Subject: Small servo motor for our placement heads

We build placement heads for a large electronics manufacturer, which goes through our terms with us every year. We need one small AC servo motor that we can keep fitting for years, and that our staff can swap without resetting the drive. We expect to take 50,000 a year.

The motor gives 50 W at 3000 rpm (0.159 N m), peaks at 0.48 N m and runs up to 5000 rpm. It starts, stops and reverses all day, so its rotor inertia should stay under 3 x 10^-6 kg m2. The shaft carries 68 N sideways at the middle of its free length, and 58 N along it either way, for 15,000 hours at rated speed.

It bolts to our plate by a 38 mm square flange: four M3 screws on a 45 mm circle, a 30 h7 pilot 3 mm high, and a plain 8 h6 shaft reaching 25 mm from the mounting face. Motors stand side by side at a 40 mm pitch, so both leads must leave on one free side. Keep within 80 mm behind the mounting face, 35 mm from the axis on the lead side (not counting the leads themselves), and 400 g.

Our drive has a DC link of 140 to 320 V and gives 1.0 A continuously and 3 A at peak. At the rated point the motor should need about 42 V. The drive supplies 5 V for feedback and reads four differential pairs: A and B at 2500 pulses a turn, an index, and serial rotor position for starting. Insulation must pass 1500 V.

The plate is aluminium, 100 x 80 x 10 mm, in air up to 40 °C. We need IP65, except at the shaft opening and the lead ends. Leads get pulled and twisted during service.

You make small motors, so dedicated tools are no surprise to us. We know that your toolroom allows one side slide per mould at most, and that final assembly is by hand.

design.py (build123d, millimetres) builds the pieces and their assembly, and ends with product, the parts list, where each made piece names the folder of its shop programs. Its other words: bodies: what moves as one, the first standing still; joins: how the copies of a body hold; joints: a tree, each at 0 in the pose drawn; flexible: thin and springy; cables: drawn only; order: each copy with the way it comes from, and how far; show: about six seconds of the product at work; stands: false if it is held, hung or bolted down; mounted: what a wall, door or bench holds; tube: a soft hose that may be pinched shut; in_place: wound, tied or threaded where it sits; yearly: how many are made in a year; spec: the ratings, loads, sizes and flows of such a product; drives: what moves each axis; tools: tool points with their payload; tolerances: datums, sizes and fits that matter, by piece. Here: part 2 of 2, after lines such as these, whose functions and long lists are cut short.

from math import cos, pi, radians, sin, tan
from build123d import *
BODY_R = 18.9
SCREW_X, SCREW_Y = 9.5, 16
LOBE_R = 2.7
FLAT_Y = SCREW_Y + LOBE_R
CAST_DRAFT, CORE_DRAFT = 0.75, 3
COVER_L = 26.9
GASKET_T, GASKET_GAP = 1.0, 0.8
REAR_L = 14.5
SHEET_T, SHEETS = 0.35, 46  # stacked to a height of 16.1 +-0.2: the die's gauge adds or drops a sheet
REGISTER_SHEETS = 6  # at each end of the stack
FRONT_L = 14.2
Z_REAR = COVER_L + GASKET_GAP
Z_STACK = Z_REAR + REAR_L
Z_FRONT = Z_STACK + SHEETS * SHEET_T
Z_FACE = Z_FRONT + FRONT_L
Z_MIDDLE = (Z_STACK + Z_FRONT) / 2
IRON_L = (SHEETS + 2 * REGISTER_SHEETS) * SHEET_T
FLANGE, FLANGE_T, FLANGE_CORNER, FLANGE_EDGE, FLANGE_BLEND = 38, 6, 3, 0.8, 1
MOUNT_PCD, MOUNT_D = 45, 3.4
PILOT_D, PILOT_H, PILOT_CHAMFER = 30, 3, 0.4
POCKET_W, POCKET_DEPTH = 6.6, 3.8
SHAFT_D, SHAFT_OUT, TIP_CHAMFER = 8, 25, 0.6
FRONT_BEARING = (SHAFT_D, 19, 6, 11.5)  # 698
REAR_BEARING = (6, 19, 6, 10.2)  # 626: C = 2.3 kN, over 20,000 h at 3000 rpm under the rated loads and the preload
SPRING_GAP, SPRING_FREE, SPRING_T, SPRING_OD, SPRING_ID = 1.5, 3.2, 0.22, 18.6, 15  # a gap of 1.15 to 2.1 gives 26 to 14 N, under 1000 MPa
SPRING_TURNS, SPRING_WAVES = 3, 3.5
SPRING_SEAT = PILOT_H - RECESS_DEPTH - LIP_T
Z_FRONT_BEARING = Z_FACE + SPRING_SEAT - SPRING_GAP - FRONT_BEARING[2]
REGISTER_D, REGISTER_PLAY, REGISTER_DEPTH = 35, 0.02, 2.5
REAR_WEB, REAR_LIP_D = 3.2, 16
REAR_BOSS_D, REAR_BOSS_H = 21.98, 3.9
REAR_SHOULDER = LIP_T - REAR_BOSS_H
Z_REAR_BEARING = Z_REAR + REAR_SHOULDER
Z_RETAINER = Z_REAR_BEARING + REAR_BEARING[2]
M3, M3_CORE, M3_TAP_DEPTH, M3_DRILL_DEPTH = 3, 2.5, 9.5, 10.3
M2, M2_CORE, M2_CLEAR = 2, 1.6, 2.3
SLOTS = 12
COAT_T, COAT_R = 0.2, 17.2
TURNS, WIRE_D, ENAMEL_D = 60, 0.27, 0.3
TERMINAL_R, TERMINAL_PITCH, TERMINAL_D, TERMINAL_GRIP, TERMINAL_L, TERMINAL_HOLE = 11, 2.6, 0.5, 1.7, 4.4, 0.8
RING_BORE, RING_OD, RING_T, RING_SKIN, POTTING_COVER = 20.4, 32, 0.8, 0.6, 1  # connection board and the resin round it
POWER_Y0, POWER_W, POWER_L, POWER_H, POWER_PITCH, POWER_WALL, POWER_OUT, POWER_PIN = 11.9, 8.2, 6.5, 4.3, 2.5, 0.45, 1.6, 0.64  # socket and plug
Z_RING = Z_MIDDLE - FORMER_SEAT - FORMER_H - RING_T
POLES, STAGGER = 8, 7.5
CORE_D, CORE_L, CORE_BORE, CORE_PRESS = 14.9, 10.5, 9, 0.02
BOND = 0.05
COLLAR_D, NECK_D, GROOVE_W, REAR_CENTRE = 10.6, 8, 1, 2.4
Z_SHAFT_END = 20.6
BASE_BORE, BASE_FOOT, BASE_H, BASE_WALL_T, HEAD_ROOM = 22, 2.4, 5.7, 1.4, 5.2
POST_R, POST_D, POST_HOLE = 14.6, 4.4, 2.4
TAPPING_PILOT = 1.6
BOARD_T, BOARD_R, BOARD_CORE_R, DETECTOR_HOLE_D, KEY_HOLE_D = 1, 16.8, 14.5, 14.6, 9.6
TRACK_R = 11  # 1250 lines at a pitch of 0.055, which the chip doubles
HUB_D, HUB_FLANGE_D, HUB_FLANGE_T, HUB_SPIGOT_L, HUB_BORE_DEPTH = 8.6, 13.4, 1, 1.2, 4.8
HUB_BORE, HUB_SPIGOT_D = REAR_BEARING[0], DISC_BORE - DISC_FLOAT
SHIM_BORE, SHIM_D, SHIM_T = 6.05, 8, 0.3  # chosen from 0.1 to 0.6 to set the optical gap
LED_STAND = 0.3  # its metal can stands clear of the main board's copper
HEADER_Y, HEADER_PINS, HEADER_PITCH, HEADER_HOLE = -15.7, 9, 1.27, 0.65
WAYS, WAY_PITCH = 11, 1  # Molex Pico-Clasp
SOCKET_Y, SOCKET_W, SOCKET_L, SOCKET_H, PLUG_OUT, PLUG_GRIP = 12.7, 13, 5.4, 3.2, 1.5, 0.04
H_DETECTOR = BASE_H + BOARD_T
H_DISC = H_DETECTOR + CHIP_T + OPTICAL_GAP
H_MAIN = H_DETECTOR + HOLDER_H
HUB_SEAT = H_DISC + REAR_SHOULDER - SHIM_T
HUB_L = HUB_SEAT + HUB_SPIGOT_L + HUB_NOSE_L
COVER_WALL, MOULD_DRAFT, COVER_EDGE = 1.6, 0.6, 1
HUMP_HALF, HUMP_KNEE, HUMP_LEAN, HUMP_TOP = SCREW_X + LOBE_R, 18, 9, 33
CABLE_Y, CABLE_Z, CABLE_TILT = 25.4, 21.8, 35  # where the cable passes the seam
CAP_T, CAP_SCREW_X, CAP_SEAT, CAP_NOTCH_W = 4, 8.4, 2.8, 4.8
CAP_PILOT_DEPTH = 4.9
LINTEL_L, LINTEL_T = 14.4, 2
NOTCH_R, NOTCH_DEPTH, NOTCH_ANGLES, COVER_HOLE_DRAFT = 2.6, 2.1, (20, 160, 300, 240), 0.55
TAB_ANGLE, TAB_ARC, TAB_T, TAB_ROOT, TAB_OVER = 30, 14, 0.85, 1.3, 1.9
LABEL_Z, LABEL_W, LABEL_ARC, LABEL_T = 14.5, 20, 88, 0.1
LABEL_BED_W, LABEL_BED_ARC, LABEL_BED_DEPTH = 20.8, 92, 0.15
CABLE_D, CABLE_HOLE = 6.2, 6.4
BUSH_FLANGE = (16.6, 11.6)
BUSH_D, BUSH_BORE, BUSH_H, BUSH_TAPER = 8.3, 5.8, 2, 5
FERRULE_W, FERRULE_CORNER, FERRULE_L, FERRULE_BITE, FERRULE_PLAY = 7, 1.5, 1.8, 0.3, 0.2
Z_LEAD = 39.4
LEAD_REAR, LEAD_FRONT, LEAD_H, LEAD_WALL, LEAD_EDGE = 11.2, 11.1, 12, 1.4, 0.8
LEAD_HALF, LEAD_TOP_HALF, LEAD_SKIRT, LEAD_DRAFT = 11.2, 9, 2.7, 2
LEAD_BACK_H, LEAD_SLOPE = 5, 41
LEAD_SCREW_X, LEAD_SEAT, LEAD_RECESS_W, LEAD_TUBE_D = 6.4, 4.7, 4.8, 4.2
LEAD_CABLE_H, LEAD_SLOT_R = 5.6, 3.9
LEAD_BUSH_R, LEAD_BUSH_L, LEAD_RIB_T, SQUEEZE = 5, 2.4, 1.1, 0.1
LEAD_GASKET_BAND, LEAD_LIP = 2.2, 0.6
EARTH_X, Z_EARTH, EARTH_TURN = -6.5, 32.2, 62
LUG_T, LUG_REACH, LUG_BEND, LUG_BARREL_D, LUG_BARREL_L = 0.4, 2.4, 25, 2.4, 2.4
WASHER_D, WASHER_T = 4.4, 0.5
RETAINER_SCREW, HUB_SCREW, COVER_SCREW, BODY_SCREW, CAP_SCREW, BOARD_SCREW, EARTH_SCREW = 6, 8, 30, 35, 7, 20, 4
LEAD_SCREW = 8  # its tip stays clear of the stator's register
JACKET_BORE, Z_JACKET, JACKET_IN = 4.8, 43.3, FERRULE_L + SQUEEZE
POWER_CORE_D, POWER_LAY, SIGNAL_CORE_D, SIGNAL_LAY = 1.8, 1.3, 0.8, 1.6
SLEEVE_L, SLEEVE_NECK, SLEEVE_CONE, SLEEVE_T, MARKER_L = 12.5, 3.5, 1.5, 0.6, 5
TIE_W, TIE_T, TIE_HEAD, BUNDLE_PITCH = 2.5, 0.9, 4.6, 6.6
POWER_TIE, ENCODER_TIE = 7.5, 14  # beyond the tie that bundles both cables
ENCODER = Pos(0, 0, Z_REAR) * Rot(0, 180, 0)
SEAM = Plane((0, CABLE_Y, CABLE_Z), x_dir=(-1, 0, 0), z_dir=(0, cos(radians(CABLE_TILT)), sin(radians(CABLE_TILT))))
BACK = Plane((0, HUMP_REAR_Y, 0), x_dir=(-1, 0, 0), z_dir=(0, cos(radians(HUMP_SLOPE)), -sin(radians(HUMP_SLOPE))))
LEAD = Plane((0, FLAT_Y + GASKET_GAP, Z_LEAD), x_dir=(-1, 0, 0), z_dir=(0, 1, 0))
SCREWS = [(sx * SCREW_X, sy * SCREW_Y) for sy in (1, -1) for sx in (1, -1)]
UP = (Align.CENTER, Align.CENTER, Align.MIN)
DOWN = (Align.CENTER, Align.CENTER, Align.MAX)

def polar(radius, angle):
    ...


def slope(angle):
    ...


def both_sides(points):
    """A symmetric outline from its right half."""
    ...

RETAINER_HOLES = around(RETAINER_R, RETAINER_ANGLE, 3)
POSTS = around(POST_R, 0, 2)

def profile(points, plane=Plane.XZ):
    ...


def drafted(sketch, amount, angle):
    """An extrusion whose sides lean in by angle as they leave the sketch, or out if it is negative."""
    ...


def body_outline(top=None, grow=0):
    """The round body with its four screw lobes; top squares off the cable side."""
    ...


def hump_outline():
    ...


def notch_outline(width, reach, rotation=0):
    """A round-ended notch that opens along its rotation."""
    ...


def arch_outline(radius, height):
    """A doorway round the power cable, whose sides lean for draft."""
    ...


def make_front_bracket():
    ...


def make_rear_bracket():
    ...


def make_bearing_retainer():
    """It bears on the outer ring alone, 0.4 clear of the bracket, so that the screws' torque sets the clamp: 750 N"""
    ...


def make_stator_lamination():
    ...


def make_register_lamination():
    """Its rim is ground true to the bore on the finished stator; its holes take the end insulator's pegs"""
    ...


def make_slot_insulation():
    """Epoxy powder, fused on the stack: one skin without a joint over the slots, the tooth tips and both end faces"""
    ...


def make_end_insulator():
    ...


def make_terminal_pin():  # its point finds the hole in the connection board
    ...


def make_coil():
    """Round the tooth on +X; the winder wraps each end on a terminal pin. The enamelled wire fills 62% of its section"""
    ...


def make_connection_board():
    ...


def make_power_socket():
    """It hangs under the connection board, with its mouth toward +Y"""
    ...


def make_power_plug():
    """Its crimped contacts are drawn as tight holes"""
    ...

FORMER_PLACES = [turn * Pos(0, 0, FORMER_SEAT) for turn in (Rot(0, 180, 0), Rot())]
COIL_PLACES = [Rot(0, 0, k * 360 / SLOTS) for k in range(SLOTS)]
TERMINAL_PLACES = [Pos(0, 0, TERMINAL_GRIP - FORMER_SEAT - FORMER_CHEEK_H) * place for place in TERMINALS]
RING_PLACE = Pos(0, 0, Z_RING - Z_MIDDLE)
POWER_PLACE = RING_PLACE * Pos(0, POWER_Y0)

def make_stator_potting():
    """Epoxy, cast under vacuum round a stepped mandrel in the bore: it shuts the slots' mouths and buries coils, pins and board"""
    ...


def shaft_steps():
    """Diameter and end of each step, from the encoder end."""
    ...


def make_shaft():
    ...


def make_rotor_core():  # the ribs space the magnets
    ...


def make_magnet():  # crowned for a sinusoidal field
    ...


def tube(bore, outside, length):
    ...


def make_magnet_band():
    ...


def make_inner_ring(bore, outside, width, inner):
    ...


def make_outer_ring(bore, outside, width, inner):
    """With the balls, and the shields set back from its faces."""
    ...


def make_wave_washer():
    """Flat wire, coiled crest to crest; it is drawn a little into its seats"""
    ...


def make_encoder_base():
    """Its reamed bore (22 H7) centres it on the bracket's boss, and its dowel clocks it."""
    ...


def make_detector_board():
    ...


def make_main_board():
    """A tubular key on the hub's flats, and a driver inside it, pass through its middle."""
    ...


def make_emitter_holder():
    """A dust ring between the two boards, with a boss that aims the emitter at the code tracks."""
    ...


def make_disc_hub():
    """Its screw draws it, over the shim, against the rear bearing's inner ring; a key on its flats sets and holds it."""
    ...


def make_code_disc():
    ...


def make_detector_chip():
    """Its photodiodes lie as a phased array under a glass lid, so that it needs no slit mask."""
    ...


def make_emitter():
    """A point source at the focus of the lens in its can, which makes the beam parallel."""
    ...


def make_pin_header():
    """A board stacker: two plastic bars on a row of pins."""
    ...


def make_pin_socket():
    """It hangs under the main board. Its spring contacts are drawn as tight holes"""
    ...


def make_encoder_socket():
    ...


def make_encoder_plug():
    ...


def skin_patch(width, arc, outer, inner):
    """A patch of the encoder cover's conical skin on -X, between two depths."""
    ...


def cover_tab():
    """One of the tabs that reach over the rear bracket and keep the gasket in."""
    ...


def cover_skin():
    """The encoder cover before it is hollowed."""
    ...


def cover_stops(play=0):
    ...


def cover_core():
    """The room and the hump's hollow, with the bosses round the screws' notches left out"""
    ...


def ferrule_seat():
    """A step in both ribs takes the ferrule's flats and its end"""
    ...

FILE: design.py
def lintel_block(play=0):
    with BuildPart() as part:
        with Locations((0, BODY_R - COVER_WALL - play, COVER_L)):
            Box(LINTEL_L + 2 * play, HUMP_TOP / 2, LINTEL_T, align=(Align.CENTER, Align.MIN, Align.MAX))
        split(bisect_by=SEAM.offset(play), keep=Keep.BOTTOM)
    return part.part


def make_rim_lintel():
    """Bonded into ledges across the hump's mouth, which the mould's core needs open: it backs the gasket and the bush there"""
    return lintel_block()


def cover_moulding():
    rim = Plane.XY.offset(COVER_L)
    with BuildPart() as part:
        add(cover_skin())
        add(cover_core(), mode=Mode.SUBTRACT)
        add(ferrule_seat(), mode=Mode.SUBTRACT)
        add(lintel_block(BOND), mode=Mode.SUBTRACT)
        # Stops on the screw tubes limit the gasket's squeeze
        extrude(rim * cover_stops(), amount=GASKET_GAP)
        with Locations(*[Rot(0, 0, middle + side * TAB_ANGLE) for middle in (0, 180) for side in (1, -1)]):
            add(cover_tab())
        for (x, y), way in zip(SCREWS, NOTCH_ANGLES):
            add(drafted(Pos(x, y, NOTCH_DEPTH) * notch_outline(2 * NOTCH_R, 2 * NOTCH_R, way), -2 * NOTCH_DEPTH, -CORE_DRAFT), mode=Mode.SUBTRACT)
        with Locations(*[(x, y, NOTCH_DEPTH) for x, y in SCREWS]):
            Cone(M2_CLEAR / 2, M2_CLEAR / 2 + (Z_REAR - NOTCH_DEPTH) * slope(COVER_HOLE_DRAFT), Z_REAR - NOTCH_DEPTH, align=UP, mode=Mode.SUBTRACT)
        add(skin_patch(LABEL_BED_W, LABEL_BED_ARC, -1, LABEL_BED_DEPTH), mode=Mode.SUBTRACT)
    return part.part


def make_encoder_cover():
    with BuildPart() as part:
        add(cover_moulding())
        with Locations(SEAM.location), GridLocations(2 * CAP_SCREW_X, 0, 2, 1):
            Hole(TAPPING_PILOT / 2, CAP_PILOT_DEPTH)
    return part.part


def make_rating_label():
    return skin_patch(LABEL_W, LABEL_ARC, LABEL_BED_DEPTH - LABEL_T, LABEL_BED_DEPTH)


def make_cable_cap():
    """It continues the hump beyond the seam; its origin is where the cable passes."""
    from_seam = SEAM.location.inverse()
    with BuildPart() as part:
        add(drafted(from_seam * Pos(0, 0, Z_REAR) * hump_outline(), -Z_REAR, MOULD_DRAFT))
        split(bisect_by=Plane(from_seam * BACK.location), keep=Keep.BOTTOM)
        split(bisect_by=Plane.XY.offset(-COVER_EDGE))
        split(bisect_by=Plane.XY.offset(CAP_T), keep=Keep.BOTTOM)
        fillet(part.edges().filter_by(lambda e: e.center().Z > 0), COVER_EDGE)
        split(bisect_by=Plane.XY)
        for side, way in ((1, 0), (-1, 180)):
            add(drafted(Pos(side * CAP_SCREW_X, 0, CAP_SEAT) * notch_outline(CAP_NOTCH_W, CAP_NOTCH_W, way), CAP_T, -CORE_DRAFT), mode=Mode.SUBTRACT)
        # Room for the bush
        with BuildSketch():
            RectangleRounded(BUSH_FLANGE[0] + 0.4, BUSH_FLANGE[1] + 0.3, 1.7)
        extrude(amount=GASKET_GAP, mode=Mode.SUBTRACT)
        with Locations((0, 0, GASKET_GAP)):
            Cone(BUSH_D / 2, BUSH_D / 2 - BUSH_H * slope(BUSH_TAPER), BUSH_H, align=UP, mode=Mode.SUBTRACT)
        Hole(CABLE_HOLE / 2)
        with GridLocations(2 * CAP_SCREW_X, 0, 2, 1):
            Hole(POST_HOLE / 2)
    return part.part


def make_encoder_bush():  # drawn free; the cap squeezes it onto the cable
    over = (GASKET_T - GASKET_GAP) / 2
    with BuildPart() as part:
        with BuildSketch(Plane.XY.offset(-over)):
            RectangleRounded(*BUSH_FLANGE, 1.5)
            for side, way in ((1, 0), (-1, 180)):
                with Locations((side * CAP_SCREW_X, 0)):
                    add(notch_outline(POST_HOLE, POST_HOLE, way), mode=Mode.SUBTRACT)
        extrude(amount=GASKET_T)
        with Locations((0, 0, GASKET_GAP)):
            Cone(BUSH_D / 2 + SQUEEZE, BUSH_D / 2 + SQUEEZE - BUSH_H * slope(BUSH_TAPER), BUSH_H, align=UP)
        Hole(BUSH_BORE / 2)
    return part.part


def make_cover_gasket():
    """Drawn free, as it is bonded on the cover's rim. The rim and its lintel back it all round."""
    with BuildPart() as part:
        with BuildSketch():
            add(body_outline(hump_outline()))
            Circle(BODY_R - COVER_WALL, mode=Mode.SUBTRACT)
            Rectangle(2 * (SCREW_X - LOBE_R + SQUEEZE), 2 * (BODY_R - COVER_WALL), mode=Mode.SUBTRACT)
            add(cover_stops(SQUEEZE), mode=Mode.SUBTRACT)
            with Locations(*SCREWS):
                Circle(M2_CLEAR / 2, mode=Mode.SUBTRACT)
            split(bisect_by=Plane.XZ.offset((COVER_L + GASKET_T - CABLE_Z) * slope(CABLE_TILT) - CABLE_Y))  # it ends at the cap
        extrude(amount=GASKET_T)
    return part.part


def lead_block(inset=0):
    """The lead cover's outside, or with an inset its room."""
    lean, top = slope(LEAD_DRAFT), LEAD_H - inset
    knee = LEAD_BACK_H - inset * slope((90 - LEAD_SLOPE) / 2)
    rear = inset - LEAD_REAR + knee * lean
    side = [(inset - LEAD_REAR, 0), (LEAD_FRONT - inset, 0), (LEAD_FRONT - inset - top * lean, top), (rear + (top - knee) / slope(LEAD_SLOPE), top), (rear, knee)]
    shoulder = LEAD_HALF - inset - LEAD_SKIRT * lean
    flank = (LEAD_HALF - LEAD_TOP_HALF) / (LEAD_H - LEAD_SKIRT)
    section = both_sides([(LEAD_HALF - inset, 0), (shoulder, LEAD_SKIRT), (shoulder - (top - LEAD_SKIRT) * flank, top)])
    with BuildPart() as part:
        extrude(profile(side, Plane.YZ), amount=FLANGE / 2, both=True)
        extrude(profile(section), amount=FLANGE / 2, both=True, mode=Mode.INTERSECT)
        fillet(part.edges().filter_by(lambda e: e.center().Z > 0.01 and abs(e.center().Z - LEAD_SKIRT) > 0.01), LEAD_EDGE if not inset else 0.5)
    return part.part


def across_lead(y):
    return Plane((0, y, 0), x_dir=(-1, 0, 0), z_dir=(0, 1, 0))


BUSH_FRONT = LEAD_FRONT - LEAD_WALL - LEAD_H * slope(LEAD_DRAFT)


def make_lead_cover():
    sides = ((LEAD_SCREW_X, 0), (-LEAD_SCREW_X, 180))
    floor = LEAD_SEAT - LEAD_WALL
    with BuildPart() as room:
        add(lead_block(LEAD_WALL))
        for x, way in sides:
            add(drafted(Pos(x, 0, floor) * notch_outline(LEAD_RECESS_W + 2 * LEAD_RIB_T, LEAD_HALF, way), LEAD_H, -MOULD_DRAFT), mode=Mode.SUBTRACT)
        # The rib behind the bush
        back, lean = BUSH_FRONT - LEAD_BUSH_L, LEAD_H * slope(MOULD_DRAFT)
        extrude(profile([(back - LEAD_RIB_T + lean, 0), (back - lean, 0), (back, LEAD_H), (back - LEAD_RIB_T, LEAD_H)], Plane.YZ), amount=LEAD_HALF, both=True, mode=Mode.SUBTRACT)
        extrude(across_lead(back + 1) * arch_outline(CABLE_HOLE / 2, LEAD_CABLE_H), amount=-LEAD_RIB_T - 2)
        # Two cheeks take the ferrule's flats and its end
        flat, wall, stop = (FERRULE_W + FERRULE_PLAY) / 2, LEAD_SCREW_X - LEAD_RECESS_W / 2 - LEAD_RIB_T, back - LEAD_RIB_T - FERRULE_L - FERRULE_PLAY
        cheek = [(wall, stop - LEAD_RIB_T), (flat + LEAD_RIB_T, stop - LEAD_RIB_T), (flat + LEAD_RIB_T, back - 0.5), (flat, back - 0.5), (flat, stop), (wall, stop)]
        for side in (1, -1):
            face = profile([(side * x, y) for x, y in cheek[::side]], Plane.XY.offset(LEAD_H))
            add(drafted(face, floor - LEAD_H, COVER_HOLE_DRAFT), mode=Mode.SUBTRACT)
    with BuildPart() as part:
        add(lead_block())
        add(room.part, mode=Mode.SUBTRACT)
        extrude(across_lead(BUSH_FRONT - 0.5) * arch_outline(LEAD_SLOT_R, LEAD_CABLE_H), amount=2 * LEAD_WALL, mode=Mode.SUBTRACT)
        for x, way in sides:
            add(drafted(Pos(x, 0, LEAD_SEAT) * notch_outline(LEAD_RECESS_W, LEAD_HALF, way), LEAD_H, -1), mode=Mode.SUBTRACT)
        # Tubes under the screws stand on the bracket and limit the gasket's squeeze
        with Locations(*[(x, 0, -GASKET_GAP) for x, _ in sides]):
            Cone(LEAD_TUBE_D / 2, LEAD_TUBE_D / 2 + (floor + GASKET_GAP) * slope(1), floor + GASKET_GAP, align=UP)
            Cone(M2_CLEAR / 2 + (LEAD_SEAT + GASKET_GAP) * slope(MOULD_DRAFT), M2_CLEAR / 2, LEAD_SEAT + GASKET_GAP, align=UP, mode=Mode.SUBTRACT)
    return part.part


def make_lead_bush():
    """Drawn free, lying on its back: the cover squeezes it onto the cable and the gasket."""
    with BuildPart() as part:
        extrude(arch_outline(LEAD_BUSH_R + SQUEEZE, LEAD_CABLE_H), amount=-LEAD_BUSH_L)
        extrude(arch_outline(LEAD_SLOT_R + SQUEEZE, LEAD_CABLE_H), amount=LEAD_WALL)
        with Locations((0, LEAD_CABLE_H)):
            Hole(BUSH_BORE / 2)
    return part.part


def make_lead_gasket():
    """Drawn free. Two lips follow the stator's lobes."""
    window_front = BUSH_FRONT - LEAD_BUSH_L - LEAD_RIB_T
    with BuildPart() as part:
        with BuildSketch():
            with Locations((0, (LEAD_FRONT - LEAD_REAR) / 2)):
                RectangleRounded(2 * LEAD_HALF, LEAD_FRONT + LEAD_REAR, LEAD_EDGE)
            with Locations((0, window_front)):
                RectangleRounded(2 * (LEAD_HALF - LEAD_GASKET_BAND), window_front + LEAD_REAR - LEAD_WALL, 1, align=(Align.CENTER, Align.MAX), mode=Mode.SUBTRACT)
        extrude(amount=GASKET_T)
        start = Z_STACK - Z_LEAD + 0.2
        for side in (1, -1):
            lip = [(side * (LEAD_HALF - 1.3), 0), (side * LEAD_HALF, 0), (side * LEAD_HALF, -LEAD_LIP), (side * (LEAD_HALF - 0.25), -LEAD_LIP)]
            extrude(profile(lip, across_lead(start)), amount=LEAD_FRONT - LEAD_EDGE - start, dir=(0, 1, 0))
    return part.part


# ================================================================ screws, lug and cable dressing


def pan_head(diameter, height, seat=0):
    with BuildPart() as part:
        with Locations((0, 0, seat)):
            Cylinder(diameter / 2, height, align=UP)
        fillet(part.edges().group_by(Axis.Z)[-1], 0.55 * height)
        with BuildSketch(Plane.XY.offset(seat + height)):
            Rectangle(0.55 * diameter, 0.55)
            Rectangle(0.55, 0.55 * diameter)
        extrude(amount=-0.6 * height, mode=Mode.SUBTRACT)
    return part.part


def make_sems_screw(length):
    """M2 pan head screw, ISO 7045, with a captive washer."""
    with BuildPart() as part:
        Cylinder(M2 / 2, length - WASHER_T, align=DOWN)
        chamfer(part.edges().group_by(Axis.Z)[0], 0.24)
        Cylinder(WASHER_D / 2, WASHER_T, align=UP)
        add(pan_head(4, 1.6, WASHER_T))
    return part.part


def make_tapping_screw(length):
    """2 mm thread-forming screw for plastics, with a pan head and a flat end."""
    with BuildPart() as part:
        Cylinder(M2 / 2, length, align=DOWN)
        chamfer(part.edges().group_by(Axis.Z)[0], 0.24)
        add(pan_head(4, 1.6))
    return part.part


def make_body_screw():
    """ISO 4762 M3."""
    with BuildPart() as part:
        Cylinder(M3 / 2, BODY_SCREW, align=DOWN)
        Cylinder(2.75, 3, align=UP)
        rims = part.edges().filter_by(GeomType.CIRCLE).group_by(Axis.Z)
        chamfer(rims[0] + rims[-1], 0.3)
        with BuildSketch(Plane.XY.offset(3)):
            RegularPolygon(1.25, 6, major_radius=False)
        extrude(amount=-1.65, mode=Mode.SUBTRACT)
    return part.part


def lug_barrel():
    """Where the earth lug's barrel begins; it rises along Z."""
    return Pos(LUG_REACH, 0, 0) * Rot(0, 90 - LUG_BEND, 0) * Pos(-LUG_BARREL_D / 2, 0, 1)


def make_earth_lug():  # a ring terminal with its barrel bent up
    with BuildPart() as part:
        with BuildSketch():
            Circle(WASHER_D / 2)
            Rectangle(LUG_REACH, LUG_BARREL_D / 2, align=(Align.MIN, Align.CENTER))
            Circle(M2_CLEAR / 2, mode=Mode.SUBTRACT)
        extrude(amount=LUG_T)
        with Locations(Pos(LUG_REACH, 0, 0) * Rot(0, -LUG_BEND, 0)):
            Box(2, LUG_BARREL_D / 2, LUG_T, align=(Align.MIN, Align.CENTER, Align.MIN))
        with Locations(lug_barrel()):
            Cylinder(LUG_BARREL_D / 2, LUG_BARREL_L, align=UP)
            Cylinder(POWER_CORE_D / 2, LUG_BARREL_L, align=UP, mode=Mode.SUBTRACT)
    return part.part


def make_cable_ferrule():
    """As crimped square into the jacket behind the bush; its seat holds the cable against pull, push and twist"""
    with BuildPart() as part:
        with BuildSketch():
            RectangleRounded(FERRULE_W, FERRULE_W, FERRULE_CORNER)
            Circle((CABLE_D - FERRULE_BITE) / 2, mode=Mode.SUBTRACT)
        extrude(amount=FERRULE_L)
    return part.part


def make_gap_shim():
    return tube(SHIM_BORE, SHIM_D, SHIM_T)


def make_cable_sleeve():
    """Shrunk over the jacket's end and down onto the cores."""
    bore, neck, step = CABLE_D / 2, JACKET_BORE / 2, SLEEVE_L - SLEEVE_NECK
    inside = [(bore, 0), (bore, step - SLEEVE_CONE), (neck, step), (neck, SLEEVE_L)]
    with BuildPart() as part:
        revolve(profile(inside + [(r + SLEEVE_T, z) for r, z in reversed(inside)]), Axis.Z)
    return part.part


def make_cable_marker():
    return tube(CABLE_D, CABLE_D + 2 * SLEEVE_T, MARKER_L)


def make_cable_tie(pitch=0):
    """Round one cable, or round two that lie pitch apart along -X; the head is on +X."""
    bore = CABLE_D + (0.3 if pitch else 0)
    with BuildPart() as part:
        with BuildSketch():
            with Locations((-pitch / 2, 0)):
                for diameter, mode in ((bore + 2 * TIE_T, Mode.ADD), (bore, Mode.SUBTRACT)):
                    SlotCenterToCenter(pitch, diameter, mode=mode) if pitch else Circle(diameter / 2, mode=mode)
        extrude(amount=TIE_W / 2, both=True)
        with BuildPart(mode=Mode.PRIVATE) as head:
            Box(TIE_HEAD, TIE_HEAD, TIE_HEAD - 1, align=UP)
            fillet(head.edges(), 0.6)
            with Locations((0, 0, TIE_HEAD - 1)):
                Box(2.2, TIE_W + 0.2, 2, mode=Mode.SUBTRACT)
        add(Plane.YZ.offset(bore / 2 + SLEEVE_T) * head.part)
    return part.part


# ================================================================ the two cables

POWER_Y = LEAD.origin.Y + LEAD_CABLE_H
POWER_COURSE = [(2.5, 28.5, 60), (10, 34.5, 63), (22.5, 40.5, 62), (39, 47, 60), (56, 50, 63), (64.5, 46.5, 75), (62.5, 39, 90), (54, 36, 104), (37.5, 34, 115)]
ENCODER_COURSE = [(1, 35.5, 30), (5, 41, 36), (12.5, 44.5, 42), (26, 45, 46), (44, 44, 49), (58, 37.5, 53), (66.5, 27, 59), (67.5, 18, 69), (62, 14.5, 79), (53, 16.5, 87),
                  (38, 22.5, 98), (25, 28.5, 111)]
EARTH = Plane((EARTH_X, FLAT_Y, Z_EARTH), x_dir=(cos(radians(EARTH_TURN)), 0, sin(radians(EARTH_TURN))), z_dir=(0, 1, 0)).location
POWER_START = Plane((0, POWER_Y, Z_JACKET), x_dir=(1, 0, 0), z_dir=(0, 0, 1))
ENCODER_START = SEAM.offset(-JACKET_IN)
POWER_END = Plane((15.5, 34.5, 124.5), x_dir=(0.36, 0, 0.93), z_dir=(-0.93, 0.33, 0.36))  # at the tie that bundles both
ENCODER_END = Plane(POWER_END.from_local_coords((-BUNDLE_PITCH, 0, 0)), x_dir=(0.15, 0, 0.93), z_dir=(-0.93, 0.4, 0.15))
POWER_MARKER, ENCODER_MARKER = POWER_TIE + TIE_W / 2, ENCODER_TIE - TIE_W / 2 - MARKER_L
POWER_SLEEVE, ENCODER_SLEEVE = POWER_MARKER + MARKER_L, ENCODER_TIE + TIE_W / 2
JACKET_IN_SLEEVE = SLEEVE_L - SLEEVE_NECK - SLEEVE_CONE

BLACK, RED, WHITE, GREEN = "#17181a plastic", "#b02a42 plastic", "#dedad0 plastic", "#5f9a3a plastic"
# A, /A, /B, B, Z, /Z, /RX, RX, +5 V, 0 V, shield
SIGNAL_COLOURS = ["#c8281e", "#e08a8a", "#4f9a6a", "#1f4fa8", "#d8c030", "#e07a28", "#38a0d8", "#503070", "#e8e8e8", "#17181a", "#9a9c9e"]


def cable_path(start, gripped, course, end, tied, sleeve):
    """Straight where the cover grips it, then along its course, and straight again from the ties into the sleeve."""
    with BuildLine() as path:
        first = Line(start.origin, start.offset(gripped).origin)
        last = Line(end.offset(tied).origin, end.offset(sleeve + JACKET_IN_SLEEVE).origin)
        Spline(first @ 1, *course, last @ 0, tangents=(start.z_dir, end.z_dir), tangent_scalars=(1, 1))
    return path.wire()


def power_path():
    return cable_path(POWER_START, Z_LEAD + LEAD_FRONT - Z_JACKET, POWER_COURSE, POWER_END, -TIE_W, POWER_SLEEVE)


def encoder_path():
    return cable_path(ENCODER_START, JACKET_IN + CAP_T, ENCODER_COURSE, ENCODER_END, -TIE_W / 2, ENCODER_SLEEVE)


def make_cable_jacket(start, path):
    with BuildPart() as part:
        with BuildSketch(start):
            Circle(CABLE_D / 2)
            Circle(JACKET_BORE / 2, mode=Mode.SUBTRACT)
        sweep(path=path)
    return part.part


def laid_up(path, start, end, radius, first, last):
    """A core's way inside the jacket; it lies at the angle first as it enters, and at last as it leaves."""
    count, across, frames = round(path.length / CABLE_D), start.x_dir, []
    for k in range(count + 1):
        way = path % (k / count)
        across = (across - way * across.dot(way)).normalized()
        frames.append(Plane(path @ (k / count), x_dir=across, z_dir=way))
    twist = frames[-1].x_dir.get_signed_angle(end.x_dir, end.z_dir) + last - first
    return [(frame.from_local_coords((*polar(radius, first + twist * k / count), 0)), frame.z_dir) for k, frame in enumerate(frames)]


def core(diameter, finish, points):
    return {"d": diameter, "finish": finish, "through": [["frame", list(Vector(place)), list(Vector(way).normalized())] for place, way in points]}


def power_cores():
    """U, V and W come up from the plug, and earth from its lug"""
    path, cores = power_path(), []
    tips = [((-16, 54, 143), (-0.2, 1, 0.2)), ((-17, 52.5, 141), (-0.2, 1, 0.1)), ((-14.5, 55.5, 137), (0.15, 1, 0)), ((-15.5, 53.5, 134), (-0.2, 1, 0))]
    for k, colour in enumerate((RED, WHITE, BLACK, GREEN)):
        if colour == GREEN:
            barrel = Plane(EARTH * lug_barrel())
            inside = [(barrel.origin, barrel.z_dir), (barrel.offset(LUG_BARREL_L).origin, barrel.z_dir), ((-1, POWER_Y - 2.6, Z_LEAD), (0.8, 0.4, 1))]
        else:
            inside = [(((1 - k) * POWER_PITCH, POWER_Y0 + POWER_L + POWER_OUT, Z_RING - POWER_H / 2), (0, 1, 0))]
        jacket = laid_up(path, POWER_START, POWER_END, POWER_LAY, 90 * k, 90 * k - 45)
        neck = (jacket[-1][0] + POWER_END.z_dir * (SLEEVE_L - JACKET_IN_SLEEVE), POWER_END.z_dir)
        cores.append(core(POWER_CORE_D, colour, [*inside, *jacket, neck, tips[k]]))
    return cores


def encoder_cores():
    """Ten cores and the shield's drain wire come from the plug on the main board"""
    path, cores = encoder_path(), []
    z_plug = Z_REAR - H_MAIN - BOARD_T - SOCKET_H / 2
    for k, colour in enumerate(SIGNAL_COLOURS):
        angle = (-1) ** k * (k + 0.5) * 180 / WAYS
        jacket = laid_up(path, ENCODER_START, ENCODER_END, SIGNAL_LAY, angle, angle)
        points = [(((k - WAYS // 2) * WAY_PITCH, SOCKET_Y + PLUG_OUT, z_plug), (0, 1, 0)), *jacket]
        if k < WAYS - 1:  # the drain wire ends under the sleeve
            x, y = polar(SIGNAL_LAY, angle)
            points.append((jacket[-1][0] + ENCODER_END.z_dir * (SLEEVE_L - JACKET_IN_SLEEVE), ENCODER_END.z_dir))
            points.append(((-14 + 0.8 * y, 55 + k % 3, 122.5 + 2 * x), (0.3, 1, 0.1 * x)))
        cores.append(core(SIGNAL_CORE_D, colour + " plastic", points))
    return cores


if __name__ == "__main__":
    stator_lamination, register_lamination = make_stator_lamination(), make_register_lamination()
    end_insulator, terminal_pin, coil = make_end_insulator(), make_terminal_pin(), make_coil()
    rotor_core, magnet = make_rotor_core(), make_magnet()
    body_screw, cover_screw = make_body_screw(), make_sems_screw(COVER_SCREW)
    retainer_screw, lead_screw = make_sems_screw(RETAINER_SCREW), make_sems_screw(LEAD_SCREW)
    board_screw, cap_screw = make_sems_screw(BOARD_SCREW), make_tapping_screw(CAP_SCREW)
    sleeve, marker, tie, ferrule = make_cable_sleeve(), make_cable_marker(), make_cable_tie(), make_cable_ferrule()
    flip = Rot(0, 180, 0)
    rows = [Pos(0, 0, Z_MIDDLE - CORE_L) * Rot(0, 0, -STAGGER / 2), Pos(0, 0, Z_MIDDLE) * Rot(0, 0, STAGGER / 2)]

    register_levels = [z + k * SHEET_T for z in (Z_MIDDLE - IRON_L / 2, Z_FRONT) for k in range(REGISTER_SHEETS)]
    hub = ENCODER * Pos(0, 0, SHIM_T - REAR_SHOULDER)
    stator = Pos(0, 0, Z_MIDDLE)
    assembly = Compound(children=[
        Pos(0, 0, Z_FACE) * make_front_bracket(),  # Front bracket-1
        Pos(0, 0, Z_REAR) * make_rear_bracket(),  # Rear bracket-1
        *[Pos(x, y, Z_FACE - POCKET_DEPTH) * body_screw for x, y in SCREWS],  # Body screw, thread lock
        *[Pos(0, 0, Z_STACK + k * SHEET_T) * stator_lamination for k in range(SHEETS)],  # Stator lamination
        *[Pos(0, 0, z) * register_lamination for z in register_levels],  # Register lamination
        stator * make_slot_insulation(),  # Slot insulation-1
        *[stator * place * end_insulator for place in FORMER_PLACES],  # End insulator
        *[stator * place * terminal_pin for place in TERMINAL_PLACES],  # Terminal pin
        *[stator * place * coil for place in COIL_PLACES],  # Stator coil
        stator * RING_PLACE * make_connection_board(),  # Connection board-1
        stator * POWER_PLACE * make_power_socket(),  # Power socket-1
        stator * POWER_PLACE * make_power_plug(),  # Power plug-1
        stator * make_stator_potting(),  # Stator potting-1
        Pos(0, 0, Z_SHAFT_END) * make_shaft(),  # Shaft-1
        *[row * rotor_core for row in rows],  # Rotor core
        *[row * Rot(0, 0, k * 360 / POLES) * magnet for row in rows for k in range(POLES)],  # Rotor magnet
        Pos(0, 0, Z_MIDDLE - CORE_L) * make_magnet_band(),  # Magnet band-1
        Pos(0, 0, Z_FRONT_BEARING) * make_inner_ring(*FRONT_BEARING),  # Front bearing inner ring-1
        Pos(0, 0, Z_FRONT_BEARING) * make_outer_ring(*FRONT_BEARING),  # Front bearing outer ring-1
        Pos(0, 0, Z_FACE + SPRING_SEAT - SPRING_GAP / 2) * make_wave_washer(),  # Wave washer-1
        Pos(0, 0, Z_REAR_BEARING) * make_inner_ring(*REAR_BEARING),  # Rear bearing inner ring-1
        Pos(0, 0, Z_REAR_BEARING) * make_outer_ring(*REAR_BEARING),  # Rear bearing outer ring-1
        Pos(0, 0, Z_RETAINER) * make_bearing_retainer(),  # Bearing retainer-1
        *[Pos(x, y, Z_REAR) * flip * retainer_screw for x, y in RETAINER_HOLES],  # Retainer screw
        ENCODER * make_encoder_base(),  # Encoder base-1
        ENCODER * Pos(0, 0, BASE_H) * make_detector_board(),  # Detector board-1
        ENCODER * Pos(0, -TRACK_R, H_DETECTOR) * make_detector_chip(),  # Detector chip-1
        ENCODER * Pos(0, HEADER_Y, H_DETECTOR) * Rot(0, 0, 90) * make_pin_header(),  # Pin header-1
        hub * Pos(0, 0, -SHIM_T) * make_gap_shim(),  # Gap shim-1
        hub * make_disc_hub(),  # Disc hub-1
        ENCODER * Pos(0, 0, H_DISC) * make_code_disc(),  # Encoder disc-1
        hub * Pos(0, 0, HUB_L) * make_sems_screw(HUB_SCREW),  # Hub screw-1
        ENCODER * Pos(0, 0, H_DETECTOR) * make_emitter_holder(),  # Emitter holder-1
        ENCODER * Pos(0, 0, H_MAIN) * make_main_board(),  # Main board-1
        ENCODER * Pos(0, -TRACK_R, H_MAIN - LED_STAND) * make_emitter(),  # Emitter-1
        ENCODER * Pos(0, HEADER_Y, H_MAIN) * Rot(0, 0, 90) * make_pin_socket(),  # Pin socket-1
        ENCODER * Pos(0, SOCKET_Y, H_MAIN + BOARD_T) * make_encoder_socket(),  # Encoder socket-1
        ENCODER * Pos(0, SOCKET_Y, H_MAIN + BOARD_T) * make_encoder_plug(),  # Encoder plug-1
        *[ENCODER * Pos(x, y, H_MAIN + BOARD_T) * board_screw for x, y in POSTS],  # Board screw
        Pos(0, 0, COVER_L) * make_cover_gasket(),  # Cover gasket-1
        Pos(0, 0, 0) * make_encoder_cover(),  # Encoder cover-1
        Pos(0, 0, 0) * make_rim_lintel(),  # Rim lintel-1
        *[Pos(x, y, NOTCH_DEPTH) * flip * cover_screw for x, y in SCREWS],  # Cover screw
        SEAM.location * make_encoder_bush(),  # Encoder bush-1
        SEAM.location * make_cable_cap(),  # Cable cap-1
        *[SEAM.location * Pos(side * CAP_SCREW_X, 0, CAP_SEAT) * cap_screw for side in (1, -1)],  # Cap screw
        Pos(0, 0, 0) * make_rating_label(),  # Rating label-1
        EARTH * make_earth_lug(),  # Earth lug-1
        EARTH * Pos(0, 0, LUG_T) * make_sems_screw(EARTH_SCREW),  # Earth screw-1
        LEAD.location * Pos(0, 0, -(GASKET_T + GASKET_GAP) / 2) * make_lead_gasket(),  # Lead gasket-1
        LEAD.location * across_lead(BUSH_FRONT).location * make_lead_bush(),  # Lead bush-1
        LEAD.location * make_lead_cover(),  # Lead cover-1
        *[LEAD.location * Pos(side * LEAD_SCREW_X, 0, LEAD_SEAT) * lead_screw for side in (1, -1)],  # Lead cover screw
        Pos(0, 0, 0) * make_cable_jacket(POWER_START, power_path()),  # Power cable-1
        Pos(0, 0, 0) * make_cable_jacket(ENCODER_START, encoder_path()),  # Encoder cable-1
        *[start.location * ferrule for start in (POWER_START, ENCODER_START)],  # Cable ferrule
        *[end.location * Pos(0, 0, s) * sleeve for end, s in ((POWER_END, POWER_SLEEVE), (ENCODER_END, ENCODER_SLEEVE))],  # Cable sleeve
        *[end.location * Pos(0, 0, s) * marker for end, s in ((POWER_END, POWER_MARKER), (ENCODER_END, ENCODER_MARKER))],  # Cable marker
        *[end.location * Pos(0, 0, s) * Rot(0, 0, turn) * tie for end, s, turn in ((POWER_END, POWER_TIE, 10), (ENCODER_END, ENCODER_TIE, -58))],  # Cable tie
        POWER_END.location * make_cable_tie(BUNDLE_PITCH),  # Bundle tie-1
    ])


def copies(name, count):
    return [f"{name}-{k + 1}" for k in range(count)]


def sems(length, washer="spring washer", lock=" and thread lock patch"):
    thread = {"male": True, "d": M2, "pitch": 0.4, "from": [0, 0, 0], "to": [0, 0, WASHER_T - length]}
    return {"bought": f"SEMS pan head screw M2x{length} with captive {washer}{lock}", "material": "steel", "finish": "blackened steel", "threads": [thread]}


def tapping(length):
    thread = {"male": True, "d": M2, "pitch": -0.89, "from": [0, 0, 0], "to": [0, 0, -length]}
    return {"bought": f"thread-forming pan head screw for plastics 2x{length}, flat end", "material": "steel", "finish": "blackened steel", "threads": [thread]}


def bearing(size):
    """Shielded, and ordered with wide radial clearance: the press fit and the warm shaft take some of it up"""
    return {"bought": f"BEARING {size}", "radial_clearance": "MC5, 13 to 20 um"}


def made(folder, material, finish, **more):
    return {"folder": folder, "material": material, "finish": finish, **more}


def put(names, way, travel):
    return {"put": [names] if isinstance(names, str) else names, "from": list(way), "travel": travel}


PAINT, COVER_PLASTIC = "#d6d5c8 paint", "#cbc8b6 plastic"
FRONTWARD, REARWARD, TOP = (0, 0, 1), (0, 0, -1), (0, 1, 0)
REGISTERS = copies("Register lamination", 2 * REGISTER_SHEETS)
STACK = REGISTERS[:REGISTER_SHEETS] + copies("Stator lamination", SHEETS) + REGISTERS[REGISTER_SHEETS:]
COILS, TERMINAL_PINS, MAGNETS = copies("Stator coil", SLOTS), copies("Terminal pin", 2 * SLOTS), copies("Rotor magnet", 2 * POLES)

product = {
    "name": "AC servo motor, 50 W, 38 mm flange",
    "yearly": 50000,
    "pieces": {
        "Front bracket": made("front_bracket", "aluminium A380", "aluminium"),  # painted, but for its face, its pilot and its bores, which stay bright
        "Rear bracket": made("rear_bracket", "aluminium A380", PAINT),  # its fits, its threads and the earth lug's seat stay bright
        "Stator lamination": made("stator_lamination", "electrical steel M270-35A", PAINT),  # only the outside of the welded stack is painted
        "Register lamination": made("register_lamination", "electrical steel M270-35A", "steel"),
        "End insulator": made("end_insulator", "PBT-GF30 V0", "#e4dcc0 plastic"),
        "Connection board": made("connection_board", "FR4", "green"),
        "Shaft": made("shaft", "steel C45", "steel"),
        "Rotor core": made("rotor_core", "sintered steel", "blackened steel"),
        "Bearing retainer": made("bearing_retainer", "structural steel S355", "blackened steel"),
        "Encoder base": made("encoder_base", "PBT-GF30", "black plastic"),
        "Detector board": made("detector_board", "FR4", "green"),
        "Main board": made("main_board", "FR4", "green"),
        "Disc hub": made("disc_hub", "aluminium 6061-T6", "aluminium"),
        "Emitter holder": made("emitter_holder", "PBT-GF30", "black plastic"),
        "Encoder cover": made("encoder_cover", "PBT-GF30", COVER_PLASTIC),
        "Rim lintel": made("rim_lintel", "PBT-GF30", COVER_PLASTIC),
        "Cable cap": made("cable_cap", "PBT-GF30", COVER_PLASTIC),
        "Lead cover": made("lead_cover", "PBT-GF30 V0", COVER_PLASTIC),
        "Cover gasket": made("cover_gasket", "rubber NBR", "#7a6238 rubber"),
        "Lead gasket": made("lead_gasket", "rubber NBR", "#7a6238 rubber"),
        "Encoder bush": made("encoder_bush", "rubber NBR", "#7a6238 rubber"),
        "Lead bush": made("lead_bush", "rubber NBR", "#8f7536 rubber"),
        # Wire, tape, powder and resin are bought in bulk; the maker winds the coils and the band, coats the stack and pots it
        "Stator coil": {"bought": f"enamelled copper winding wire {WIRE_D} mm, class F, {TURNS} turns, 1 A", "material": "copper", "finish": "copper", "grams": 1.8},
        "Slot insulation": {"bought": f"electrical insulating resin, epoxy powder, class F, fused on {COAT_T} mm thick, 6 kV", "material": "epoxy", "finish": "#3f6fb0 plastic", "grams": 1.6},
        "Stator potting": {"bought": "epoxy potting resin, alumina-filled, class F, 1 W/mK, 20 kV/mm", "material": "epoxy", "finish": "dark grey plastic", "grams": 6.4},
        "Terminal pin": {"bought": f"tinned terminal pin {TERMINAL_D} x {TERMINAL_L}", "material": "phosphor bronze", "finish": "tin"},
        "Power socket": {"bought": "keyed surface-mount socket, 3 ways at 2.5 mm, side entry, 400 V, 5 A, 125 C", "finish": "#e8e2cf plastic", "grams": 0.25},
        "Power plug": {"bought": "keyed crimp plug, 3 ways at 2.5 mm, for 0.5 mm2, 400 V, 5 A, 125 C", "finish": "white plastic", "grams": 0.3},
        "Rotor magnet": {"bought": "NdFeB N48SH arc magnet, nickel plated", "material": "NdFeB", "finish": "nickel", "grams": 0.95},
        "Magnet band": {"bought": "glass-fibre banding tape with epoxy resin", "material": "glass fibre", "finish": "#cfc690 plastic", "grams": 0.25},
        "Front bearing inner ring": bearing(698),
        "Front bearing outer ring": bearing(698),
        "Rear bearing inner ring": bearing(626),
        "Rear bearing outer ring": bearing(626),
        "Wave washer": {"bought": f"crest-to-crest wave spring {SPRING_ID} x {SPRING_OD} x {SPRING_T}, {SPRING_TURNS} turns, free height {SPRING_FREE}, 22 N at {SPRING_GAP}",
                        "material": "spring steel", "finish": "blackened steel", "flexible": True},
        "Encoder disc": {"bought": "chrome-on-glass code disc 26 x 11.6 x 1 for iC-PT2613, 1250 lines, index and 8-pole commutation tracks", "material": "glass", "finish": "clear"},
        "Detector chip": {"bought": "iC-Haus iC-PT2613 phased-array encoder chip, optoQFN32, 2500 pulses at twofold interpolation, 5 V, 110 C", "finish": "black plastic", "grams": 0.07},
        "Emitter": {"bought": "iC-Haus iC-TL85 point-source infrared LED, TO-46 with collimating lens, 850 nm, 50 mA, 125 C", "finish": "nickel", "grams": 0.3},
        "Pin header": {"bought": f"board stacking header, {HEADER_PINS} pins at 1.27 mm, 125 C", "finish": "black plastic", "grams": 0.2},
        "Pin socket": {"bought": f"female header, {HEADER_PINS} ways at 1.27 mm, 4.3 high, 125 C", "finish": "black plastic", "grams": 0.15},
        "Gap shim": {"bought": f"bearing shim 6 x {SHIM_D} x {SHIM_T}", "material": "stainless steel 304", "finish": "steel"},
        "Encoder socket": {"bought": "Molex Pico-Clasp 202396-1107 socket, 1 A, 105 C", "finish": "#e8e2cf plastic", "grams": 0.2},
        "Encoder plug": {"bought": "Molex Pico-Clasp 11-way keyed plug, 1 A, 105 C", "finish": "white plastic", "grams": 0.15},
        "Earth lug": {"bought": "ring terminal M2 for 0.5 mm2, angled", "material": "copper", "finish": "tin"},
        "Rating label": {"bought": "self-adhesive silver polyester label 20 x 29", "material": "PET", "finish": "aluminium"},
        "Body screw, thread lock": {"bought": f"ISO4762 M3x{BODY_SCREW}", "finish": "blackened steel"},  # liquid gasket under the heads and on the stack's faces isn't drawn
        "Cover screw": sems(COVER_SCREW, "bonded sealing washer"),
        "Lead cover screw": sems(LEAD_SCREW, "bonded sealing washer"),
        "Hub screw": sems(HUB_SCREW),
        "Retainer screw": sems(RETAINER_SCREW),
        "Earth screw": sems(EARTH_SCREW, lock=""),
        "Board screw": sems(BOARD_SCREW),
        "Cap screw": tapping(CAP_SCREW),
        # Each cable is drawn as its soft jacket, with its cores under "cables"
        "Power cable": {"bought": "motor cable 4 x 0.5 mm2, 600 V, 6 A, 105 C, 6.2 mm, 250 long", "material": "TPE", "finish": BLACK, "tube": CABLE_D, "grams": 12},
        "Encoder cable": {"bought": "shielded encoder cable 5 x 2 x 0.08 mm2, 105 C, 6.2 mm, 260 long", "material": "TPE", "finish": BLACK, "tube": CABLE_D, "grams": 12},
        "Cable ferrule": {"bought": f"crimp ferrule for 6.2 mm cable, {FERRULE_L} long, crimped square", "material": "copper", "finish": "tin"},
        "Cable sleeve": {"bought": "heat-shrink sleeve 9.5 mm", "material": "HDPE", "finish": BLACK},
        "Cable marker": {"bought": "cable marker tag, 6 mm sleeve", "material": "PVC", "finish": "white plastic"},
        "Cable tie": {"bought": "cable tie 2.5 x 100", "material": "PA6", "finish": "black plastic"},
        "Bundle tie": {"bought": "cable tie 2.5 x 150", "material": "PA6", "finish": "black plastic"},
    },
    "bodies": {
        "frame": ["Front bracket-1"],
        "rotor": ["Shaft-1", "Rotor core-1", "Rotor core-2", *MAGNETS, "Magnet band-1", "Front bearing inner ring-1", "Rear bearing inner ring-1",
                  "Gap shim-1", "Disc hub-1", "Encoder disc-1", "Hub screw-1"],
    },
    "joins": [
        *[[a, b, "weld"] for a, b in zip(STACK, STACK[1:])],  # laser seams in the grooves of the stack, and in the notches of the register sheets
        # The coat bonds to every sheet, and the resin to all that it buries
        ["Slot insulation-1", STACK[len(STACK) // 2], "glue"],
        *[["Stator potting-1", name, "glue"] for name in ("Slot insulation-1", "End insulator-1", "End insulator-2", "Connection board-1", *COILS)],
        *[join for k, name in enumerate(TERMINAL_PINS) for join in ([name, "End insulator-1", "glue"], [name, COILS[k // 2], "solder"], [name, "Connection board-1", "solder"])],
        ["Power socket-1", "Connection board-1", "solder"],
        ["Rotor core-1", "Shaft-1", "press"], ["Rotor core-2", "Shaft-1", "press"],
        *[[name, f"Rotor core-{k // POLES + 1}", "glue"] for k, name in enumerate(MAGNETS)],
        ["Magnet band-1", MAGNETS[0], "tie"],  # wound wet over all sixteen magnets and cured
        ["Front bearing inner ring-1", "Shaft-1", "press"], ["Rear bearing inner ring-1", "Shaft-1", "press"],
        ["Encoder disc-1", "Disc hub-1", "glue"],
        ["Detector chip-1", "Detector board-1", "solder"], ["Detector board-1", "Encoder base-1", "glue"],
        ["Pin header-1", "Detector board-1", "solder"], ["Pin socket-1", "Main board-1", "solder"],
        ["Emitter-1", "Main board-1", "solder"], ["Encoder socket-1", "Main board-1", "solder"],
        # Plugged: friction holds them, and they part by hand
        ["Pin header-1", "Pin socket-1", "press"], ["Encoder plug-1", "Encoder socket-1", "press"], ["Power plug-1", "Power socket-1", "press"],
        ["Rating label-1", "Encoder cover-1", "glue"],
        ["Power cable-1", "Lead bush-1", "press"], ["Encoder cable-1", "Encoder bush-1", "press"],  # the squeezed bushes grip the jackets
        # The sleeves are shrunk on with hot air, and the markers are stretched on
        *[[f"{name}-{k + 1}", cable, how] for name, how in (("Cable ferrule", "crimp"), ("Cable sleeve", "press"), ("Cable marker", "press"), ("Cable tie", "tie"))
          for k, cable in enumerate(("Power cable-1", "Encoder cable-1"))],
        ["Bundle tie-1", "Power cable-1", "tie"], ["Bundle tie-1", "Encoder cable-1", "tie"],
        ["Rim lintel-1", "Encoder cover-1", "glue"], ["Cover gasket-1", "Encoder cover-1", "glue"],
    ],
    "joints": [{"name": "shaft", "type": "hinge", "on": "frame", "moves": "rotor", "at": [0, 0, Z_FACE], "axis": [0, 0, 1]}],
    # All twelve coils drive all sixteen magnets. It is rated at 3000 rpm, and its top speed is 5000 rpm
    "drives": [{"joint": "shaft", "by": ["Stator coil-1", "Rotor magnet-1"], "rated": 0.159, "peak": 0.48, "speed": 30000, "brake": False}],
    "tools": [{"on": "Shaft-1", "at": [0, 0, Z_FACE + SHAFT_OUT], "payload_kg": 5.9}],
    # Motor: three phases, switched by the separate drive from its 140 to 320 V DC link, by the red, white and black 0.5 mm2 cores to the power plug:
    #   42 V and 1.0 A at the rated point, 3 A at peak torque, about 52 V of back EMF at 5000 rpm. Coat and resin insulate for that link; each stator is tested at 1500 V.
    #   0.168 N m/A and 5.4 ohms a phase when hot: on a 100 x 80 x 10 plate in air of 40 C, the winding reaches about 105 C and the encoder 98 C.
    #   The green-yellow core earths the rear bracket. The drive holds the current limit and the stop circuit.
    # Encoder: 5 V, 0.15 A from the drive, by the white and black cores to the main board; A, B, Z and the serial commutation
    #   signal return on four RS-422 pairs. The pin header feeds the detector board, whose chip regulates the emitter. There is no brake or fan.
    # The cores' stripped ends, and their slack under the lead cover and in the hump, aren't drawn
    "cables": power_cores() + encoder_cores(),
    "order": [
        {"group": "ring", "steps": [{"put": ["Connection board-1"]}, put("Power socket-1", REARWARD, 5)]},
        # The sheets are welded on a mandrel; after potting, both registers are ground on one, true to the bore.
        # The hot stack takes its coat in a bed of fluidised powder, with its bore and rims masked
        # The pilot of the potting mandrel centres the connection board while it is soldered
        {"group": "stator", "steps": [
            {"put": [STACK[0]]}, *[put(name, FRONTWARD, 5) for name in STACK[1:]], {"put": ["Slot insulation-1"], "in_place": "poured"},
            put("End insulator-1", REARWARD, 8), put("End insulator-2", FRONTWARD, 8), put(TERMINAL_PINS, REARWARD, 6),
            *[{"put": COILS[k::3], "in_place": "wound"} for k in range(3)], put("@ring", REARWARD, 6), {"put": ["Stator potting-1"], "in_place": "poured"}]},
        # Both bearings are pressed on in the open, by their inner rings
        {"group": "rotor", "steps": [
            {"put": ["Shaft-1"]}, put("Rotor core-2", REARWARD, 44), put("Rotor core-1", REARWARD, 34),
            *[put(name, (*polar(1, k * 360 / POLES + (k // POLES - 0.5) * STAGGER), 0), 6) for k, name in enumerate(MAGNETS)],
            {"put": ["Magnet band-1"], "in_place": "wound"}, put(["Front bearing inner ring-1", "Front bearing outer ring-1"], FRONTWARD, 36),
            put("Bearing retainer-1", REARWARD, 15), put(["Rear bearing inner ring-1", "Rear bearing outer ring-1"], REARWARD, 13)]},
        {"group": "detector", "steps": [{"put": ["Detector board-1"]}, put("Detector chip-1", REARWARD, 5), put("Pin header-1", REARWARD, 5)]},
        {"group": "reading head", "steps": [{"put": ["Encoder base-1"]}, put("@detector", REARWARD, 8)]},
        # On a spindle in the hub's bore, a camera centres the disc's tracks to a run-out of 0.01; then the adhesive is cured
        {"group": "disc", "steps": [{"put": ["Disc hub-1"]}, put("Encoder disc-1", REARWARD, 6)]},
        # The emitter is soldered over a gauge that sets its stand-off. The serialiser is programmed through its test pads when the board is tested
        {"group": "main", "steps": [{"put": ["Main board-1"]}, put("Encoder socket-1", REARWARD, 5), put("Emitter-1", FRONTWARD, 5),
                                    put("Pin socket-1", FRONTWARD, 5)]},
        {"group": "power lead", "steps": [
            {"put": ["Power cable-1"]}, put("Lead bush-1", REARWARD, 10), put("Cable ferrule-1", REARWARD, 6),
            put("Cable marker-1", POWER_END.z_dir, 16), put("Cable sleeve-1", POWER_END.z_dir, 12)]},
        {"group": "encoder lead", "steps": [
            {"put": ["Encoder cable-1"]}, put("Cable cap-1", -SEAM.z_dir, 10), put("Encoder bush-1", -SEAM.z_dir, 10), put("Cable ferrule-2", -SEAM.z_dir, 6),
            put("Cable marker-2", ENCODER_END.z_dir, 20), put("Cable sleeve-2", ENCODER_END.z_dir, 12)]},
        {"group": "cover", "steps": [
            {"put": ["Encoder cover-1"]}, put("Rim lintel-1", FRONTWARD, 6), put("@encoder lead", SEAM.z_dir, 10), put(copies("Cap screw", 2), SEAM.z_dir, 12),
            put("Cover gasket-1", FRONTWARD, 8)]},
        # M3 is tightened to 0.7 N m, the retainer's screws to 0.1, other M2 on metal to 0.15, and screws that clamp plastics to 0.08
        {"put": ["Rear bracket-1"]}, put("@rotor", FRONTWARD, 24), put(copies("Retainer screw", 3), REARWARD, 14),
        # The rotor now stands in its bearing with its tip in a centre, and the stator slides down over it on two guide rods in the body screws' holes
        put("@stator", FRONTWARD, 70), put("Wave washer-1", FRONTWARD, 30), put("Front bracket-1", FRONTWARD, 42), put(copies("Body screw, thread lock", 4), FRONTWARD, 45),
        # Plug and lug are crimped to the power lead beforehand
        put("Lead gasket-1", TOP, 16), put("Power plug-1", TOP, 16), put("Earth lug-1", TOP, 16), put("Earth screw-1", TOP, 20), put("@power lead", TOP, 16),
        put("Lead cover-1", TOP, 16), put(copies("Lead cover screw", 2), TOP, 18),
        put("@reading head", REARWARD, 10), put("Gap shim-1", REARWARD, 10), put("@disc", REARWARD, 20),
        put("Emitter holder-1", REARWARD, 14), put("@main", REARWARD, 10), put(copies("Board screw", 2), REARWARD, 24),
        # With the encoder powered, direct current lines the rotor up and a collet holds it. A key through the main board turns the hub
        # to the edge of U at the index, and holds it while its screw goes in through the key
        put("Hub screw-1", REARWARD, 18),
        # The plug is crimped to the encoder lead, and goes in while the cover hangs beside it
        put("Encoder plug-1", TOP, 10), put("@cover", REARWARD, 25), put(copies("Cover screw", 4), REARWARD, 34), put("Rating label-1", (-1, 0, 0), 8),
        {"put": copies("Cable tie", 2), "in_place": "tied"}, {"put": ["Bundle tie-1"], "in_place": "tied"},
    ],
    "show": [{"move": {"shaft": 90}, "seconds": 0.7}, {"move": {"shaft": 180}, "seconds": 0.7}, {"move": {"shaft": -180}, "seconds": 1.4},
             {"move": {"shaft": 1440}, "seconds": 3.2, "steady": True}],
    "tolerances": {
        "Front bracket": {"general": "ISO 2768-mK", "datums": [[FLANGE / 2 - 2, 0, 0], [PILOT_D / 2, 0, PILOT_H / 2]],
                          "features": [{"at": [PILOT_D / 2, 0, PILOT_H / 2], "size": "h7", "ra": 1.6},
                                       {"at": [0, 0, SPRING_SEAT - FRONT_BEARING[2] / 2], "d": FRONT_BEARING[1], "size": "H7", "position": 0.03, "ra": 0.8},
                                       {"at": [REGISTER_D / 2, 0, REGISTER_DEPTH / 2 - FRONT_L], "size": "H7", "position": 0.03},
                                       {"at": [SPRING_ID / 2, 0, SPRING_SEAT], "place": 0.025}, {"at": [(REGISTER_D / 2 + BODY_R) / 2, 0, -FRONT_L], "place": 0.025}]},
        "Rear bracket": {"general": "ISO 2768-mK", "datums": [[(REGISTER_D / 2 + BODY_R) / 2, 0, REAR_L], [REGISTER_D / 2, 0, REAR_L - REGISTER_DEPTH / 2]],
                         "features": [{"at": [REAR_BEARING[1] / 2, 0, 0], "size": "H7", "position": 0.03, "ra": 0.8},
                                      {"at": [REGISTER_D / 2, 0, REAR_L - REGISTER_DEPTH / 2], "size": "H7"},
                                      {"at": [REAR_BOSS_D / 2, 0, -REAR_BOSS_H / 2], "size": "js7", "position": 0.03},
                                      {"at": [(REAR_LIP_D + REAR_BEARING[1]) / 4, 0, REAR_SHOULDER], "place": 0.05}, {"at": [0, -BOARD_R, 0], "place": 0.05}]},
        "Register lamination": {"features": [{"at": [(REGISTER_D - REGISTER_PLAY) / 2, 0, SHEET_T / 2], "size": "js6", "position": 0.02}]},
        "Connection board": {"features": [{"at": [RING_BORE / 2, 0, RING_T / 2], "size": "H12"}]},
        "Shaft": {"general": "ISO 2768-mK", "datums": [[NECK_D / 2 - 0.3, 0, Z_RETAINER - Z_SHAFT_END]],
                  "features": [{"at": [SHAFT_D / 2, 0, Z_FACE + SHAFT_OUT / 2 - Z_SHAFT_END], "size": "h6", "position": 0.02, "ra": 0.8},
                               {"at": [COLLAR_D / 2 - 0.3, 0, Z_FRONT_BEARING - Z_SHAFT_END], "place": 0.05},
                               *({"at": [diameter / 2, 0, end - 2], "size": "js5", "ra": 0.4} for diameter, end in [shaft_steps()[0], *shaft_steps()[1::2]])]},  # about the drawn sizes: k5 at the journals
        "Rotor core": {"features": [{"at": [CORE_BORE / 2, 0, CORE_L / 2], "size": "H6"}]},
        "Encoder base": {"features": [{"at": [BASE_BORE / 2, 0, BASE_FOOT], "size": "H7"}]},
        "Disc hub": {"datums": [[HUB_D / 2 - 0.3, 0, 0], [HUB_BORE / 2, 0, HUB_BORE_DEPTH / 2]],
                     "features": [{"at": [HUB_BORE / 2, 0, HUB_BORE_DEPTH / 2], "size": "H6"}, {"at": [HUB_FLANGE_D / 2 - 0.3, 0, HUB_SEAT], "place": 0.02}]},
    },
    "stands": False,
    "mounted": ["Front bracket-1"],
    "spec": {"grams": 340, "volts": 42, "watts": 50, "rpm": 3000, "mates": [["Front bracket-1", f"PCD {MOUNT_PCD}"]],
             "loads": [{"on": "Shaft-1", "newtons": 68, "way": [1, 0, 0], "at": [0, 0, Z_FACE + SHAFT_OUT / 2]},
                       {"on": "Shaft-1", "newtons": 58, "way": [0, 0, -1], "at": [0, 0, Z_FACE + SHAFT_OUT]}]},
}
